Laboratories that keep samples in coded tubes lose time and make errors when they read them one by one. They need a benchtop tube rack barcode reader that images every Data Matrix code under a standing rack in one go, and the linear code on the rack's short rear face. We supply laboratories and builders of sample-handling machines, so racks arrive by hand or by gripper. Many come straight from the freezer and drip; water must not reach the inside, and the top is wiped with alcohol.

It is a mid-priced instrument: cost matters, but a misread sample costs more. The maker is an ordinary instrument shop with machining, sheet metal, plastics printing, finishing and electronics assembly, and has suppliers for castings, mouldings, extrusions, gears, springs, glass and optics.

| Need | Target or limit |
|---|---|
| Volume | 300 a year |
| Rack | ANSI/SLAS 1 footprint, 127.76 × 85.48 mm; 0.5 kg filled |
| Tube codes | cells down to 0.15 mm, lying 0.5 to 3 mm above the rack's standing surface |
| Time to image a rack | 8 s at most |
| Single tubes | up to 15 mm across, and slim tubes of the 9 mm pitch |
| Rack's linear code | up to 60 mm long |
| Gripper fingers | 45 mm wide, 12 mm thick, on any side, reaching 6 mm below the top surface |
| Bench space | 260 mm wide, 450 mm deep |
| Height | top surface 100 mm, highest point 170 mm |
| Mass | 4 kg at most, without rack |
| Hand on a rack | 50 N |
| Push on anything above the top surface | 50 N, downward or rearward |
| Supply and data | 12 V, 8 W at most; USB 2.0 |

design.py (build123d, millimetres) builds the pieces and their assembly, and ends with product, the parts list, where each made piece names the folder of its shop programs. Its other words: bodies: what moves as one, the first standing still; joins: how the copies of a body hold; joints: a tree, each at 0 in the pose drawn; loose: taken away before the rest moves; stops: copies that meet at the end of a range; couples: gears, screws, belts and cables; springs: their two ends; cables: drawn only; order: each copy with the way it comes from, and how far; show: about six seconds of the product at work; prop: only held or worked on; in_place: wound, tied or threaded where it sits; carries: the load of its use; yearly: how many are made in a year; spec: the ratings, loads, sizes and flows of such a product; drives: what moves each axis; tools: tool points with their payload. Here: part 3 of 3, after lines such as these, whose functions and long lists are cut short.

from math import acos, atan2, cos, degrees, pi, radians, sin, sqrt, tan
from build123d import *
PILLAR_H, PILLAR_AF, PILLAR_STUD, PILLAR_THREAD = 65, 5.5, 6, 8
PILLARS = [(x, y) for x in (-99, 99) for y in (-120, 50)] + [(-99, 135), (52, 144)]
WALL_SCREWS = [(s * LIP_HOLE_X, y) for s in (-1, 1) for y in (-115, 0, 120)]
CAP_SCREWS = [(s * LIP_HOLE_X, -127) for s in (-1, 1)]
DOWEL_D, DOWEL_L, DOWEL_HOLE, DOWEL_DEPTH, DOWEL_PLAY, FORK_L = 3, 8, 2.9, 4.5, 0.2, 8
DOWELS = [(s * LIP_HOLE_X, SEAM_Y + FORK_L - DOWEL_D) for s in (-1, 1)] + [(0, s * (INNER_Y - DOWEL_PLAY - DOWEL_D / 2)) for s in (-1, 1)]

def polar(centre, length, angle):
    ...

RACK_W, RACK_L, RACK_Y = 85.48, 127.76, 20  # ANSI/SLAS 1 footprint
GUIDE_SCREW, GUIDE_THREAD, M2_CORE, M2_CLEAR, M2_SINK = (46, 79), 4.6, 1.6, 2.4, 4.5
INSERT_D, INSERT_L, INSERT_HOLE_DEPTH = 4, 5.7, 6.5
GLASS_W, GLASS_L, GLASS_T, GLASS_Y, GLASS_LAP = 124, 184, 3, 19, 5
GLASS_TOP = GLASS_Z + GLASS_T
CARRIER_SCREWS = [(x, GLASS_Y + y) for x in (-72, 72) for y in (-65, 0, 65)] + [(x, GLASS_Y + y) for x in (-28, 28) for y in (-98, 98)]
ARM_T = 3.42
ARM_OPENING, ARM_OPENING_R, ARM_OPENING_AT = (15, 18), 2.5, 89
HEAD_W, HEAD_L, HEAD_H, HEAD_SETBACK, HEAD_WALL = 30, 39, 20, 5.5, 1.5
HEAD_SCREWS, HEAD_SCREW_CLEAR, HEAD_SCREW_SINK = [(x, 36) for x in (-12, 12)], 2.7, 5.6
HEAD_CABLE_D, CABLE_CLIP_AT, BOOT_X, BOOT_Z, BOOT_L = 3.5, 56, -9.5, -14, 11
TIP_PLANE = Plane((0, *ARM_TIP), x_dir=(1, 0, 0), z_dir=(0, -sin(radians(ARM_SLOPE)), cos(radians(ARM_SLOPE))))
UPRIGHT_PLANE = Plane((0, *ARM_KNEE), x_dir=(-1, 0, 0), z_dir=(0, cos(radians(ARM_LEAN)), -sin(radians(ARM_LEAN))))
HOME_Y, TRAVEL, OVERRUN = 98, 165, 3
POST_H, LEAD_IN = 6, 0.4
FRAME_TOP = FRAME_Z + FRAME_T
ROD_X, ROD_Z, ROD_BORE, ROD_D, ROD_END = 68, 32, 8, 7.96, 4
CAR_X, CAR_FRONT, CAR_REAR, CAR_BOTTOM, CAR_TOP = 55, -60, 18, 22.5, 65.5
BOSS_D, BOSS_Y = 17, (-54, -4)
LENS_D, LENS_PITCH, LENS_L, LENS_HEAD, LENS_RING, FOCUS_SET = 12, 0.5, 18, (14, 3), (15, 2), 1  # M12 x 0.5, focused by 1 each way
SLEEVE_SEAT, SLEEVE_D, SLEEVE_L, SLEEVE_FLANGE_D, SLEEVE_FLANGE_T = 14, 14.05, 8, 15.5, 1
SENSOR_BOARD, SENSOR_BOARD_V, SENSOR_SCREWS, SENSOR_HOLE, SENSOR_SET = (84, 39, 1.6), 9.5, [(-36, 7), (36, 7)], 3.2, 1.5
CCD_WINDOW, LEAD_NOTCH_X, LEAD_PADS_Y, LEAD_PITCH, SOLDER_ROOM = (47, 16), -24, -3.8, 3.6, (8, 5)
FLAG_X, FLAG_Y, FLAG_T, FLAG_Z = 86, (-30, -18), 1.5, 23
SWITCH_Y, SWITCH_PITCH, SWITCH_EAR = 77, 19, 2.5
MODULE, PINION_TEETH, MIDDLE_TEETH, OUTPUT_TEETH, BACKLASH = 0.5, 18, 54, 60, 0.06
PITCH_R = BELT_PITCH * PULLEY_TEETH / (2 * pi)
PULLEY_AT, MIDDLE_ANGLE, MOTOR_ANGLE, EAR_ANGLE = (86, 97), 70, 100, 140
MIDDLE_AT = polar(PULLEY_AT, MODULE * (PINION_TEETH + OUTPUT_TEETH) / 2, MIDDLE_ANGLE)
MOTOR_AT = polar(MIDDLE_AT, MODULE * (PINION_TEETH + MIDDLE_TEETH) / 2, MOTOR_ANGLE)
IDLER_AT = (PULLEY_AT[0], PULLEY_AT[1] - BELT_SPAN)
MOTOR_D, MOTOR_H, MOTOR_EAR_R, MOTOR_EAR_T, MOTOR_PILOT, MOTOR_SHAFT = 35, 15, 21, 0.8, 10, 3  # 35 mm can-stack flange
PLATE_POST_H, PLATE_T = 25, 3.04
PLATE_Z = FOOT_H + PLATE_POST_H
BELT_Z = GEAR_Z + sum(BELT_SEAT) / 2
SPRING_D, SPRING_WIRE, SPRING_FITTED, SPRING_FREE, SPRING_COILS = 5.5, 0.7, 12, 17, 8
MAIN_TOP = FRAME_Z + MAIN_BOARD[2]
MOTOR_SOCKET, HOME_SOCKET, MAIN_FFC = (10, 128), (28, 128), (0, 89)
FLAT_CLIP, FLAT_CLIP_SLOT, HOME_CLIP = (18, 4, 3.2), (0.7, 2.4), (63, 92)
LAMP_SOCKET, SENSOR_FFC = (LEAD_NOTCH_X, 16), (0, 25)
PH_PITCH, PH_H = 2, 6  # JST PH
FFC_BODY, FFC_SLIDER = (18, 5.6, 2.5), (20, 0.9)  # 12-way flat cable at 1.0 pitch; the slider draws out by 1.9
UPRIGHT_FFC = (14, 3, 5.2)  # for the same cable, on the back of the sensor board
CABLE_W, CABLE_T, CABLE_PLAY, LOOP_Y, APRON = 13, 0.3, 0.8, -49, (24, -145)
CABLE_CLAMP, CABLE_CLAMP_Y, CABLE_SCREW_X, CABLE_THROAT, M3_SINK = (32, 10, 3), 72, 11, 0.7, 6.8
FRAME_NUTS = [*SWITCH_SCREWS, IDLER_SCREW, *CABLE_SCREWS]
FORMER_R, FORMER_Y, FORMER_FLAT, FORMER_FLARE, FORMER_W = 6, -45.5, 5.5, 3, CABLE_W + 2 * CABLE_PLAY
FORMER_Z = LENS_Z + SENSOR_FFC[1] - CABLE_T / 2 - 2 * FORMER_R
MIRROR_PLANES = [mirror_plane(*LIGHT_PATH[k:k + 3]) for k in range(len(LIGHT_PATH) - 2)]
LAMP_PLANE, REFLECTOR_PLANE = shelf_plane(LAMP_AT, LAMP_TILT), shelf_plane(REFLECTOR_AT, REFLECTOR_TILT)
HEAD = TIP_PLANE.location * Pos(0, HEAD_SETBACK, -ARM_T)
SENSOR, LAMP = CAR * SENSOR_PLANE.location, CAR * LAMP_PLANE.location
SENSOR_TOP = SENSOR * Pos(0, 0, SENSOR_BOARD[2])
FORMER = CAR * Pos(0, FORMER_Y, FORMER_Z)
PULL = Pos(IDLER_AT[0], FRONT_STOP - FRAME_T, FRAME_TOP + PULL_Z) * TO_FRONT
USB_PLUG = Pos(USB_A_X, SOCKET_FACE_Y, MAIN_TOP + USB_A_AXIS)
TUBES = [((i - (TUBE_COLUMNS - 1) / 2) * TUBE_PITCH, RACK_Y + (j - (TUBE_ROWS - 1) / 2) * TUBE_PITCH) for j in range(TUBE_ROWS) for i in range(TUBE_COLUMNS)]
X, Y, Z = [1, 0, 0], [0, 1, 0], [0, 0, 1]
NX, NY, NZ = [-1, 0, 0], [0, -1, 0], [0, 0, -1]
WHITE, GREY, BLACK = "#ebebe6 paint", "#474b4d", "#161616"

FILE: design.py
READER = "fixed barcode reader, USB 5 V 0.2 A, 47 x 27 degree field"
FOOT = "screw-on rubber foot 30 x 10 with moulded-in steel bush"
STEPPER = "PM stepper motor 35 mm, 96 steps, bipolar 20 ohm 0.3 A, 15 mN m holding"


def copies(name, first, last=None):
    """Copies 1 to first, or first to last."""
    return [f"{name}-{k}" for k in (range(1, first + 1) if last is None else range(first, last + 1))]


def put(what, way=Z, travel=30):
    return {"put": [what] if isinstance(what, str) else what, "from": list(way), "travel": travel}


def group(name, first, *steps):
    return {"group": name, "steps": [{"put": [first] if isinstance(first, str) else first}, *steps]}


def made(name, material, finish, **more):
    return {name: {"folder": name.lower().replace(" ", "_"), "material": material, "finish": finish, **more}}


def spot(place, x=0, y=0, z=0):
    return [round(v, 2) for v in (place * Pos(x, y, z)).position]


def thread(d, pitch, start, end, male=False):
    return {"male": male, "d": d, "pitch": pitch, "from": list(start), "to": list(end)}


mirrors, clips = copies("Mirror", len(MIRROR_PLANES)), copies("Mirror clip", 2 * len(MIRROR_PLANES))
inserts, dowels = copies("Insert", len(PILLARS + CARRIER_SCREWS)), copies("Dowel", len(DOWELS))
reader = ["Reader case-1", "Reader window-1", "Scan engine-1", "Reader interface-1", "Reader boot-1"]
frame_nuts = copies("Clinch nut M3", len(WALL_SCREWS + CAP_SCREWS) + 1, len(WALL_SCREWS + CAP_SCREWS + FRAME_NUTS))
sensor_parts = ["CCD-1", "Sensor socket-1", "Lamp socket-1"]
main_parts = ["DC jack-1", *copies("USB B socket", 2), "USB A socket-1", "Flat cable socket-1", "Motor socket-1", "Home socket-1"]
tubes, caps = copies("Tube", len(TUBES)), copies("Tube cap", len(TUBES))
upright, tip = UPRIGHT_PLANE.location, list(TIP_PLANE.z_dir)
along_tip, up_the_arm = list(TIP_PLANE.y_dir), list(UPRIGHT_PLANE.y_dir)
FLAT_Z, CLIP_Z, CAR_FRONT_Y = FRAME_TOP + CABLE_T / 2, sum(FLAT_CLIP_SLOT) / 2, HOME_Y + CAR_FRONT

product = {
    "name": "Tube rack code reader",
    "yearly": 300,
    "pieces": {
        **made("Base plate", "galvanised steel DX51D", "zinc steel"),
        **made("Wall", "aluminium 5052-H32", WHITE),
        **made("Front cap", "aluminium 5052-H32", WHITE),
        **made("Deck", "acetal (POM)", f"{GREY} plastic"),
        **made("Corner guide", "resin", "#f0a400 plastic", threads=[thread(2, 0.4, (*GUIDE_SCREW, 0), (*GUIDE_SCREW, GUIDE_THREAD))]),
        # Gasket, seal and pads are soft closed-cell EPDM, 45 kPa at 25%; the tape is acrylic foam, adhesive on both faces
        **made("Window gasket", "foam", "black foam"),
        **made("Deck seal", "foam", f"{GREY} foam"),
        **made("Cable pad", "foam", "black foam"),
        **made("Glazing tape", "foam", "black foam"),
        **made("Calibration strip", "PET", "white plastic"),
        **made("Deck carrier", "aluminium 5052-H32", "black anodised aluminium"),
        **made("Arm", "aluminium 5052-H32", f"{GREY} paint"),
        **made("Bench strap", "aluminium 5052-H32", f"{GREY} paint"),
        **made("Scanner frame", "aluminium 5052-H32", "black anodised aluminium"),
        **made("Guide rod", "hardened shaft steel", "steel"),
        **made("Carriage", "PA12", f"{BLACK} plastic"),
        **made("Carriage cover", "aluminium 5052-H32", "black anodised aluminium"),
        **made("Bush", "phosphor bronze", "bronze"),
        **made("Slide pad", "acetal (POM)", "white plastic"),
        **made("Mirror clip", "stainless spring steel 301", "stainless steel", flexible=True),
        **made("Lens sleeve", "aluminium 6061-T6", "black anodised aluminium", threads=[thread(LENS_D, LENS_PITCH, (0, 0, SLEEVE_L), (0, 0, -SLEEVE_FLANGE_T))]),
        **made("Hatch seal", "PET", "black plastic"),
        **made("Reflector", "PET", "white plastic"),
        **made("Belt clamp", "PA12", f"{BLACK} plastic"),
        **made("Cable former", "PA12", f"{BLACK} plastic"),
        **made("Cable clamp", "PA12", f"{BLACK} plastic"),
        **made("Motor plate", "mild steel S235", "zinc steel"),
        **made("Gear pin", "stainless steel 303", "stainless steel"),
        **made("Motor pinion", "brass C360", "brass"),
        **made("Middle pinion", "brass C360", "brass"),
        **made("Middle wheel", "acetal (POM)", "white plastic"),
        **made("Output wheel", "acetal (POM)", "white plastic"),
        **made("Pulley", "brass C360", "brass"),
        **made("Idler flange", "acetal (POM)", "white plastic"),
        **made("Idler block", "aluminium 6061-T6", "aluminium"),
        **made("Belt spring", "spring steel", "steel"),
        **made("Main board", "FR4", "green plastic"),
        **made("Sensor board", "FR4", "black plastic"),
        **made("Lamp board", "FR4", "white plastic"),
        "Window": {"bought": f"anti-fog coated glass {GLASS_L} x {GLASS_W} x {GLASS_T}, edges ground", "material": "glass", "finish": "clear", "grams": 171},
        "Foot": {"bought": FOOT, "material": "rubber", "finish": "black rubber", "grams": 6.5},
        "Foot bush": {"bought": FOOT, "material": "steel", "finish": "zinc steel", "grams": 0.9},
        "Pillar": {"bought": "hexagon spacer M3 x 65, male and female, 5.5 across flats", "material": "steel", "finish": "zinc steel", "grams": 13,
                   "threads": [thread(3, 0.5, (0, 0, 0), (0, 0, PILLAR_THREAD)), thread(3, 0.5, (0, 0, PILLAR_H), (0, 0, PILLAR_H + PILLAR_STUD), male=True)]},
        "Mirror": {"bought": "front-surface mirror 122 x 15 x 3", "material": "glass", "finish": "chrome", "grams": 14},
        "Lens": {"bought": "scanner lens 28 mm f/8 for a line of 30 mm, in a barrel M12 x 0.5", "material": "aluminium", "finish": "black anodised aluminium", "grams": 5,
                 "threads": [thread(LENS_D, LENS_PITCH, (0, 0, LENS_L / 2 - LENS_HEAD[1]), (0, 0, -LENS_L / 2), male=True)]},
        "Lock ring": {"bought": "knurled lens lock ring M12 x 0.5", "material": "aluminium", "finish": "black anodised aluminium", "grams": 0.3,
                      "threads": [thread(LENS_D, LENS_PITCH, (0, 0, 0), (0, 0, LENS_RING[1]))]},
        "CCD": {"bought": "document scanner CCD uPD3734A, 2660 pixels of 11 x 11 um, two-phase, 5 MHz data rate, 12 V, DIP-22", "finish": "#3a3540 plastic", "grams": 3},
        "Motor stator": {"bought": STEPPER, "material": "steel", "finish": "zinc steel", "grams": 68},
        "Motor rotor": {"bought": STEPPER, "material": "steel", "finish": "steel", "grams": 14},
        "Belt": {"bought": "timing belt MXL, 232 teeth, 3.2 wide", "material": "TPU", "finish": "black rubber", "grams": 2},
        "Home switch": {"bought": "slotted optical switch 5 V with lead", "finish": "black plastic", "grams": 2},
        "Reader case": {"bought": READER, "material": "ABS", "finish": "#a2a4a0 plastic", "grams": 9,
                        "threads": [thread(2.5, 0.45, (x, y - HEAD_SETBACK, 0), (x, y - HEAD_SETBACK, -5.5)) for x, y in HEAD_SCREWS]},
        "Reader window": {"bought": READER, "material": "acrylic", "finish": "#241614 plastic", "grams": 0.4},
        "Scan engine": {"bought": READER, "finish": "black plastic", "grams": 6},
        "Reader interface": {"bought": READER, "finish": "green plastic", "grams": 2},
        "Reader boot": {"bought": READER, "material": "PVC", "finish": "black plastic", "grams": 0.3},
        "USB plug": {"bought": "USB 2.0 type A plug, moulded on the reader's lead", "finish": "black plastic", "grams": 6},
        "Cable clip": {"bought": "self-adhesive cable clip for 4 mm", "material": "PA6", "finish": "black plastic", "grams": 0.3},
        "Flat clip": {"bought": "self-adhesive flat cable clip for 14 mm", "material": "PA6", "finish": "black plastic", "grams": 0.2},
        "DC jack": {"bought": "DC jack 5.5 x 2.1 for boards, 24 V 2.5 A", "finish": "black plastic", "grams": 1.5},
        "USB B socket": {"bought": "USB 2.0 type B socket for boards", "finish": "steel", "grams": 3.5},
        "USB A socket": {"bought": "USB 2.0 type A socket for boards", "finish": "steel", "grams": 2},
        "Flat cable socket": {"bought": "locking flat cable socket, 12 ways at 1.0, 1 A", "finish": "#e6dcc0 plastic", "grams": 0.4},
        "Sensor socket": {"bought": "upright flat cable socket TE 1-84982-2, 12 ways at 1.0, 1 A", "finish": "#e6dcc0 plastic", "grams": 0.3},
        **{f"{name} {kind}": {"bought": f"JST PH {ways}-way {kind}, 2 A", "finish": "white plastic", "grams": 0.3}
           for name, ways in (("Lamp", 2), ("Home", 3), ("Motor", 4)) for kind in ("socket", "plug")},
        "Rack": {"bought": "48-tube rack, ANSI/SLAS footprint", "material": "PP", "finish": "#f0f0ea plastic", "grams": 60, "prop": True},
        "Tube": {"bought": "2D-coded sample tube 2 ml", "material": "PP", "finish": "#d9dad6 plastic", "grams": 1.3, "prop": True},
        "Tube cap": {"bought": "screw cap for sample tubes", "material": "PP", "finish": "#8a8c8c plastic", "grams": 0.5, "prop": True},
        "Spacer": {"bought": "aluminium spacer 6 x 3.2 x 4", "material": "aluminium", "finish": "aluminium", "grams": 0.2},
        "Clinch nut M3": {"bought": "CLINCH M3"},
        "Clinch nut M4": {"bought": "CLINCH M4"},
        "Short standoff": {"bought": f"STANDOFF M3x{POST_H}"},
        "Tall standoff": {"bought": f"STANDOFF M3x{PLATE_POST_H}"},
        "Insert": {"bought": f"INSERT M3x{INSERT_L}"},
        "Dowel": {"bought": f"ISO2338 {DOWEL_D}x{DOWEL_L}"},
        # The machine screws of motor, motor plate, idler block, frame and feet, and the pillars' studs, go in with threadlocker
        **{f"{name} screw": {"bought": "ISO7380 M3x6"} for name in ("Wall", "Frame", "Switch", "Board")},
        **{f"{name} screw": {"bought": "ISO7380 M3x8"} for name in ("Plate", "Idler", "Pillar")},
        **{f"{name} screw": {"bought": "ISO7380 M4x8"} for name in ("Foot", "Arm", "Strap")},
        **{f"{name} screw": {"bought": "TAPPING 2.2x6.5"} for name in ("Lamp", "Cover", "Former")},
        "Carrier screw": {"bought": "ISO7380 M3x10"},
        "Motor screw": {"bought": "ISO7380 M3x4"},
        "Head screw": {"bought": "ISO10642 M2.5x8", "finish": "blackened steel"},
        "Guide screw": {"bought": "ISO10642 M2x6", "material": "stainless steel", "finish": "stainless steel"},
        "Cable screw": {"bought": "ISO10642 M3x6"},
        "Pull screw": {"bought": "ISO4762 M3x25"},
        **{f"{name} screw": {"bought": "TAPPING 2.9x9.5"} for name in ("Sensor", "Clamp")},
        "Washer": {"bought": "ISO7089 M3"},
        "Rod clip": {"bought": "DIN6799 6"},
        "Pin clip": {"bought": "DIN6799 3.2"},
    },
    "bodies": {
        "frame": ["Base plate-1"],
        "carriage": ["Carriage-1", *copies("Bush", 2), "Slide pad-1", *mirrors, *clips, "Lens-1", "Lens sleeve-1", "Lock ring-1", "Hatch seal-1",
                     "Sensor board-1", *sensor_parts, "Lamp plug-1", *copies("Sensor screw", 2), "Lamp board-1", *copies("Lamp screw", 2),
                     "Reflector-1", "Carriage cover-1", *copies("Cover screw", 4), "Belt clamp-1", *copies("Clamp screw", 2),
                     "Cable former-1", "Cable pad-1", *copies("Former screw", 2)],
        "rotor": ["Motor rotor-1", "Motor pinion-1"],
        "middle gear": ["Middle pinion-1", "Middle wheel-1"],
        "pulley": ["Pulley-1", "Output wheel-1"],
        "idler": ["Pulley-2", "Idler flange-1"],
        "rack": ["Rack-1", *tubes, *caps],
    },
    "joins": [
        *[[c, "Base plate-1", "press"] for c in copies("Clinch nut M4", 8) + copies("Clinch nut M3", 8) + copies("Short standoff", 9) + copies("Tall standoff", 3)],
        *[[c, "Scanner frame-1", "press"] for c in frame_nuts],
        *[[c, "Deck-1", "press"] for c in inserts],  # knurled, and set with heat
        *[[c, "Deck-1", "press"] for c in dowels],
        # Self-adhesive pieces
        ["Glazing tape-1", "Deck carrier-1", "glue"],
        ["Glazing tape-1", "Window-1", "glue"],
        ["Calibration strip-1", "Window-1", "glue"],
        ["Reflector-1", "Carriage-1", "glue"],
        ["Hatch seal-1", "Carriage-1", "glue"],
        ["Cable clip-1", "Arm-1", "glue"],
        ["Flat clip-1", "Scanner frame-1", "glue"],
        ["Cable pad-1", "Carriage-1", "glue"],
        ["Cable pad-2", "Cable clamp-1", "glue"],
        # Plugs are held by their sockets' springs and detents, and pull out by hand
        ["USB plug-1", "USB A socket-1", "press"],
        *[[f"{name} plug-1", f"{name} socket-1", "press"] for name in ("Lamp", "Home", "Motor")],
        *[[c, "Main board-1", "solder"] for c in main_parts],
        *[[c, "Sensor board-1", "solder"] for c in sensor_parts],
        *[[c, "Carriage-1", "snap"] for c in clips],
        ["Gear pin-1", "Motor plate-1", "press"],
        ["Gear pin-2", "Motor plate-1", "press"],
        ["Gear pin-3", "Idler block-1", "press"],
        ["Motor pinion-1", "Motor rotor-1", "press"],
        # On knurls
        *[[c, "Carriage-1", "press"] for c in copies("Bush", 2) + ["Slide pad-1", "Lens sleeve-1"]],
        ["Middle wheel-1", "Middle pinion-1", "press"],
        ["Output wheel-1", "Pulley-1", "press"],
        ["Idler flange-1", "Pulley-2", "press"],
        *[[t, "Rack-1", "rests"] for t in tubes],
        *[[c, t, "press"] for c, t in zip(caps, tubes)],
    ],
    "joints": [
        {"name": "scan", "type": "slide", "on": "frame", "moves": "carriage", "at": [ROD_X, HOME_Y + sum(BOSS_Y) / 2, ROD_Z], "axis": NY, "range": [-OVERRUN, TRAVEL + OVERRUN]},
        {"name": "pulley", "type": "hinge", "on": "frame", "moves": "pulley", "at": [*PULLEY_AT, BELT_Z], "axis": Z},
        {"name": "middle gear", "type": "hinge", "on": "frame", "moves": "middle gear", "at": [*MIDDLE_AT, BELT_Z], "axis": Z},
        {"name": "rotor", "type": "hinge", "on": "frame", "moves": "rotor", "at": [*MOTOR_AT, PLATE_Z], "axis": Z},
        {"name": "idler", "type": "hinge", "on": "frame", "moves": "idler", "at": [*IDLER_AT, BELT_Z], "axis": Z},
        {"name": "rack", "type": "slide", "on": "frame", "moves": "rack", "at": [0, RACK_Y, GLASS_TOP], "axis": Z, "range": [0, 70], "loose": True},
    ],
    "stops": [
        {"joint": "scan", "at": -OVERRUN, "between": ["Carriage-1", "Scanner frame-1"]},
        {"joint": "scan", "at": TRAVEL + OVERRUN, "between": ["Carriage-1", "Scanner frame-1"]},
    ],
    "couples": [
        {"follows": "pulley", "drive": "scan", "ratio": degrees(1 / PITCH_R), "between": ["Pulley-1", "Belt clamp-1"], "belt": "Belt-1"},
        {"follows": "idler", "drive": "pulley", "between": ["Pulley-2", "Pulley-1"], "belt": "Belt-1"},
        {"follows": "middle gear", "drive": "pulley", "ratio": -OUTPUT_TEETH / PINION_TEETH, "between": ["Middle pinion-1", "Output wheel-1"]},
        {"follows": "rotor", "drive": "middle gear", "ratio": -MIDDLE_TEETH / PINION_TEETH, "between": ["Motor pinion-1", "Middle wheel-1"]},
    ],
    # 8 mN m running and 15 mN m holding, through 10 : 1 at 75% and a pitch radius of 6.47
    "drives": [{"joint": "scan", "by": ["Motor stator-1", "Motor rotor-1"], "rated": 9, "peak": 17, "speed": 25, "brake": False}],
    "tools": [{"on": "Carriage-1", "at": [0, HOME_Y, CAR_TOP], "payload_kg": 0}],  # the scan line; the rack stands on the glass
    "springs": [{"copy": "Belt spring-1", "from": ["frame", spot(PULL)], "to": ["frame", spot(PULL, z=SPRING_FITTED)]}],
    # Rails: 12 V 1.5 A from an outside adapter, by the DC jack, a 1.1 A fuse, a suppressor, a ferrite and a MOSFET against wrong polarity; 5 V 0.3 A from
    #   the main board's step-down converter; 3.3 V 0.2 A from its linear regulator; 5 V 0.2 A for the side reader from its own USB port.
    # Case: each USB socket has a suppressor array. Ground and shells are bonded to the base by three plated holes; wall, cap, arm and frame bear on it with bare metal.
    # Motor: DRV8848 on 12 V, chopped to 0.3 A a phase (3.9 W), by the 4-core motor lead. It sleeps between scans and if homing
    #   times out; there is no brake, encoder, fan or stop button.
    # Home switch: 5 V, to an input of the USB controller, by its 3-core lead.
    # CCD: filtered 12 V 25 mA, four clocks from the timing logic, and video to the AD9826 front end, by the 12-way flat cable.
    # Lamp: 12 V 80 mA, switched by a MOSFET on the main board, by the flat cable and the 2-core lamp lead.
    # Side reader: its USB lead to the type A socket, which the main board passes through to the second type B socket.
    "cables": [
        {"d": CABLE_T, "finish": "white plastic", "through": [  # flat cable; its loop rolls along the floor at half the carriage's speed
            ["frame", [MAIN_FFC[0], MAIN_FFC[1] - FFC_BODY[1] / 2, MAIN_TOP + FFC_BODY[2] / 2], NY],
            ["frame", [0, CABLE_CLAMP_Y + CABLE_CLAMP[1] / 2, FLAT_Z], NY],
            ["frame", [0, CABLE_CLAMP_Y - CABLE_CLAMP[1] / 2, FLAT_Z], NY],
            ["frame", [0, LOOP_Y, FLAT_Z], NY],
            ["carriage", [0, CAR_FRONT_Y - SENSOR_BOARD[2], FORMER_Z - CABLE_T / 2], Y],
            ["carriage", spot(FORMER, z=-CABLE_T / 2), Y],
            ["carriage", spot(FORMER, y=FORMER_R + CABLE_T / 2, z=FORMER_R), Z],
            ["carriage", spot(FORMER, z=2 * FORMER_R + CABLE_T / 2), NY],
            ["carriage", spot(SENSOR, *SENSOR_FFC, -UPRIGHT_FFC[2]), NY]]},
        {"d": 2, "finish": "#b03020 plastic", "through": [  # motor lead
            ["frame", [*polar(MOTOR_AT, MOTOR_D / 2, 180), 27], NX],
            ["frame", [50, 133, 31], [-0.95, -0.05, 0.3]],
            ["frame", [22, 130, 41], NX],
            ["frame", [*MOTOR_SOCKET, MAIN_TOP + PH_H + 2], NZ]]},
        {"d": 1.6, "finish": "black plastic", "through": [  # home switch lead
            ["frame", [FLAG_X - 4, SWITCH_Y + 3, FRAME_TOP + 1.2], Y],
            ["frame", [HOME_CLIP[0] + 6, HOME_CLIP[1], FRAME_TOP + CLIP_Z], NX],
            ["frame", [HOME_CLIP[0] - 6, HOME_CLIP[1], FRAME_TOP + CLIP_Z], NX],
            ["frame", [43, 120, FRAME_TOP + 1.8], Y],
            ["frame", [42, 128, 27], Z],
            ["frame", [35, 128, 34], NX],
            ["frame", [*HOME_SOCKET, MAIN_TOP + PH_H + 2], NZ]]},

        *[{"d": 1, "finish": f"{colour} plastic", "through": [  # the lamp lead's two wires
            ["carriage", spot(LAMP, pad, LEAD_PADS_Y), list(-LAMP_PLANE.z_dir)],
            ["carriage", [pad, HOME_Y - 19, 60.3], NY],
            ["carriage", [x, HOME_Y - 28, 63.8], NY],
            ["carriage", [x, CAR_FRONT_Y - 8, 63.8], NY],
            ["carriage", [x, CAR_FRONT_Y - 16.5, 56], NZ],
            ["carriage", spot(SENSOR_TOP, x, LAMP_SOCKET[1], PH_H + 2), Y]]}
          for pad, x, colour in [(LEAD_NOTCH_X + s * LEAD_PITCH / 2, LEAD_NOTCH_X + s * PH_PITCH / 2, c) for s, c in ((-1, "#b03020"), (1, BLACK))]],
        {"d": HEAD_CABLE_D, "finish": "black rubber", "through": [  # side reader's lead
            ["frame", spot(HEAD, BOOT_X, HEAD_L + BOOT_L, BOOT_Z), along_tip],
            ["frame", [-9, 232, 125], [0.05, 0.6, -0.8]],
            ["frame", [-7.5, 232, 105.5], [0.15, -0.3, -0.95]],
            ["frame", spot(upright, 1.5, ARM_OPENING_AT - 2.5, -ARM_T / 2), [0.5, 0.45, -0.75]],
            ["frame", spot(upright, -3.5, ARM_OPENING_AT - 16, 4), [-0.15, -0.05, -1]],
            ["frame", spot(upright, 0, CABLE_CLIP_AT + 4, 3.4), [-v for v in up_the_arm]],
            ["frame", spot(upright, 0, CABLE_CLIP_AT - 4, 3.4), [-v for v in up_the_arm]],
            ["frame", [14, 229, 36], [0.7, -0.2, -0.7]],
            ["frame", [24, 213, 24], [0, -0.95, -0.3]],
            ["frame", spot(USB_PLUG, y=31.5), NY]]},
    ],
    "order": [
        {"put": ["Base plate-1"]},
        put(copies("Clinch nut M4", 8) + copies("Clinch nut M3", 8)),
        put(copies("Short standoff", 9) + copies("Tall standoff", 3), NZ),
        *[put(list(unit), NZ) for unit in zip(copies("Foot", 4), copies("Foot bush", 4))],
        put(copies("Foot screw", 4), NZ),
        group("frame", "Scanner frame-1", put(frame_nuts, NZ), put("Home switch-1"), put(copies("Switch screw", 2))),
        put("@frame", Z, 50),
        put(copies("Frame screw", 4)),
        put("Flat clip-1"),
        group("idler", "Pulley-2", put("Idler flange-1")),
        group("tensioner", "Idler block-1", put("Gear pin-3"), put("@idler"), put("Pin clip-3", X, 15)),
        put("@tensioner", Z, 50),
        put("Washer-1", Z, 50),
        put("Idler screw-1", Z, 50),  # left slack until the spring has drawn the belt tight
        group("middle gear", "Middle pinion-1", put("Middle wheel-1", NZ)),
        group("drive", "Motor plate-1", put(copies("Gear pin", 2)), put(["Motor stator-1", "Motor rotor-1"], NZ), put(copies("Motor screw", 2), NZ),
              put("Motor pinion-1"), put("@middle gear"), put("Pin clip-2", X, 15)),
        put("@drive", Z, 50),
        put(copies("Plate screw", 3)),
        group("main board", "Main board-1", put(main_parts)),
        put("@main board", Z, 50),
        put(copies("Board screw", 5)),
        put(["Motor plug-1", "Home plug-1"]),
        group("sensor", "Sensor board-1", put(sensor_parts[:2], Y), put("Lamp socket-1", NY)),
        group("lens", "Lens-1", put("Lock ring-1", NY)),
        group("carriage", "Carriage-1", put("Bush-1", NY), put("Bush-2", Y), put("Slide pad-1", NZ), put("Lens sleeve-1", NY, 60),
              {"put": ["@lens"], "path": [[0, 12.5, 0], [0, 0, -25]]}, put(mirrors, NX, 135), put(clips[:3], X, 8), put(clips[3:], NX, 15),
              put("@sensor", NY), put(copies("Sensor screw", 2), NY),
              # The flat cable is fed through the board's slot and over its pad; the former goes on it, and its end is turned over into the socket
              put("Cable pad-1"), put("Cable former-1"), put(copies("Former screw", 2)), put("Reflector-1"), put("Lamp board-1"),
              put(copies("Lamp screw", 2), LAMP_PLANE.z_dir), put("Lamp plug-1", NY), put("Carriage cover-1"), put(copies("Cover screw", 4)),
              # The closed carriage now runs on a jig with rod, rail, glass and target, the sensor board is set on the lit line,
              # and the lens is focused and its ring locked through the hatch
              put("Hatch seal-1", NZ)),
        # The carriage stands in front of the frame while the flat cable's other end is locked in its socket and clamped
        group("cable clamp", "Cable clamp-1", put("Cable pad-2", NZ)),
        put("@cable clamp"),
        put(copies("Cable screw", 2)),
        {"put": ["@carriage"], "path": [[0, -50, 0], [6, 0, 0], [0, 0, 70]]},
        put("Guide rod-1", NY, 290),
        put(copies("Rod clip", 2), Z, 40),
        group("output gear", "Pulley-1", put("Output wheel-1")),
        put("@output gear"),
        # The endless belt hangs on the rear pulley as this goes on its pin, and is then led over the slack idler
        {"put": ["Belt-1"], "in_place": "wound"},
        put("Pin clip-1", X, 15),
        group("pull screw", "Pull screw-1", put("Washer-2", Y), put("Belt spring-1", Y)),
        put("@pull screw", NY, 40),
        {"put": ["Belt clamp-1"], "path": [[3, 0, 0], [0, -10, 0], [0, 0, 30]]},
        put(copies("Clamp screw", 2), X),
        group("window", "Deck carrier-1", put("Glazing tape-1"), put("Window-1"), put("Calibration strip-1", NZ)),
        group("deck", "Deck-1", put(inserts + dowels, NZ), put("Corner guide-1"), put("Guide screw-1", NZ), put(["Window gasket-1", "Deck seal-1"], NZ),
              put(copies("Spacer", len(CARRIER_SCREWS)), NZ), put("@window", NZ), put(copies("Carrier screw", len(CARRIER_SCREWS)), NZ), put(copies("Pillar", 6), NZ)),
        # The deck is stood on for a trial scan while the sides are still open, and the sensor board is trimmed. It goes on for good last, straight down onto its seal
        put("Wall-1", Y, 290),
        put("Front cap-1", NY, 40),
        put(copies("Wall screw", 8), NZ),
        put("@deck", Z, 90),
        put(copies("Pillar screw", 6), NZ),
        group("arm", "Arm-1", put(reader, [-v for v in along_tip], 60), put(copies("Head screw", 2), tip), put("Cable clip-1", UPRIGHT_PLANE.z_dir)),
        {"put": ["@arm"], "path": [[0, 0, -5], [0, 160, 0]]},
        put(copies("Arm screw", 2), NZ),
        put("Bench strap-1", NZ),
        put(copies("Strap screw", 2), NZ),
        put("USB plug-1", Y, 15),  # after it has been passed through the arm's opening
        group("rack", "Rack-1", put(tubes, Z, 40), put(caps)),
        put("@rack", Z, 40),
    ],
    "show": [
        {"move": {"rack": 60}, "seconds": 0.6},
        {"move": {"rack": 0}, "seconds": 0.8},
        {"light": True, "seconds": 0.2},
        {"move": {"scan": TRAVEL}, "seconds": 6.6, "steady": True},
        {"move": {"rack": 60}, "seconds": 0.8},
        {"move": {"scan": 0}, "seconds": 6.6, "steady": True},
    ],
    "carries": [{"on": ["Window-1"], "newtons": 55}],  # a filled rack, and a hand on it
    "spec": {
        "grams": 3500,
        "volts": 12,
        "watts": 8,
        # A hand that leans on the arm's tip, and a knock at its top
        "loads": [{"on": "Arm-1", "newtons": 50, "way": NZ, "at": spot(TIP_PLANE.location, y=10)},
                  {"on": "Arm-1", "newtons": 50, "way": Y, "at": spot(TIP_PLANE.location, y=70)}],
    },
}
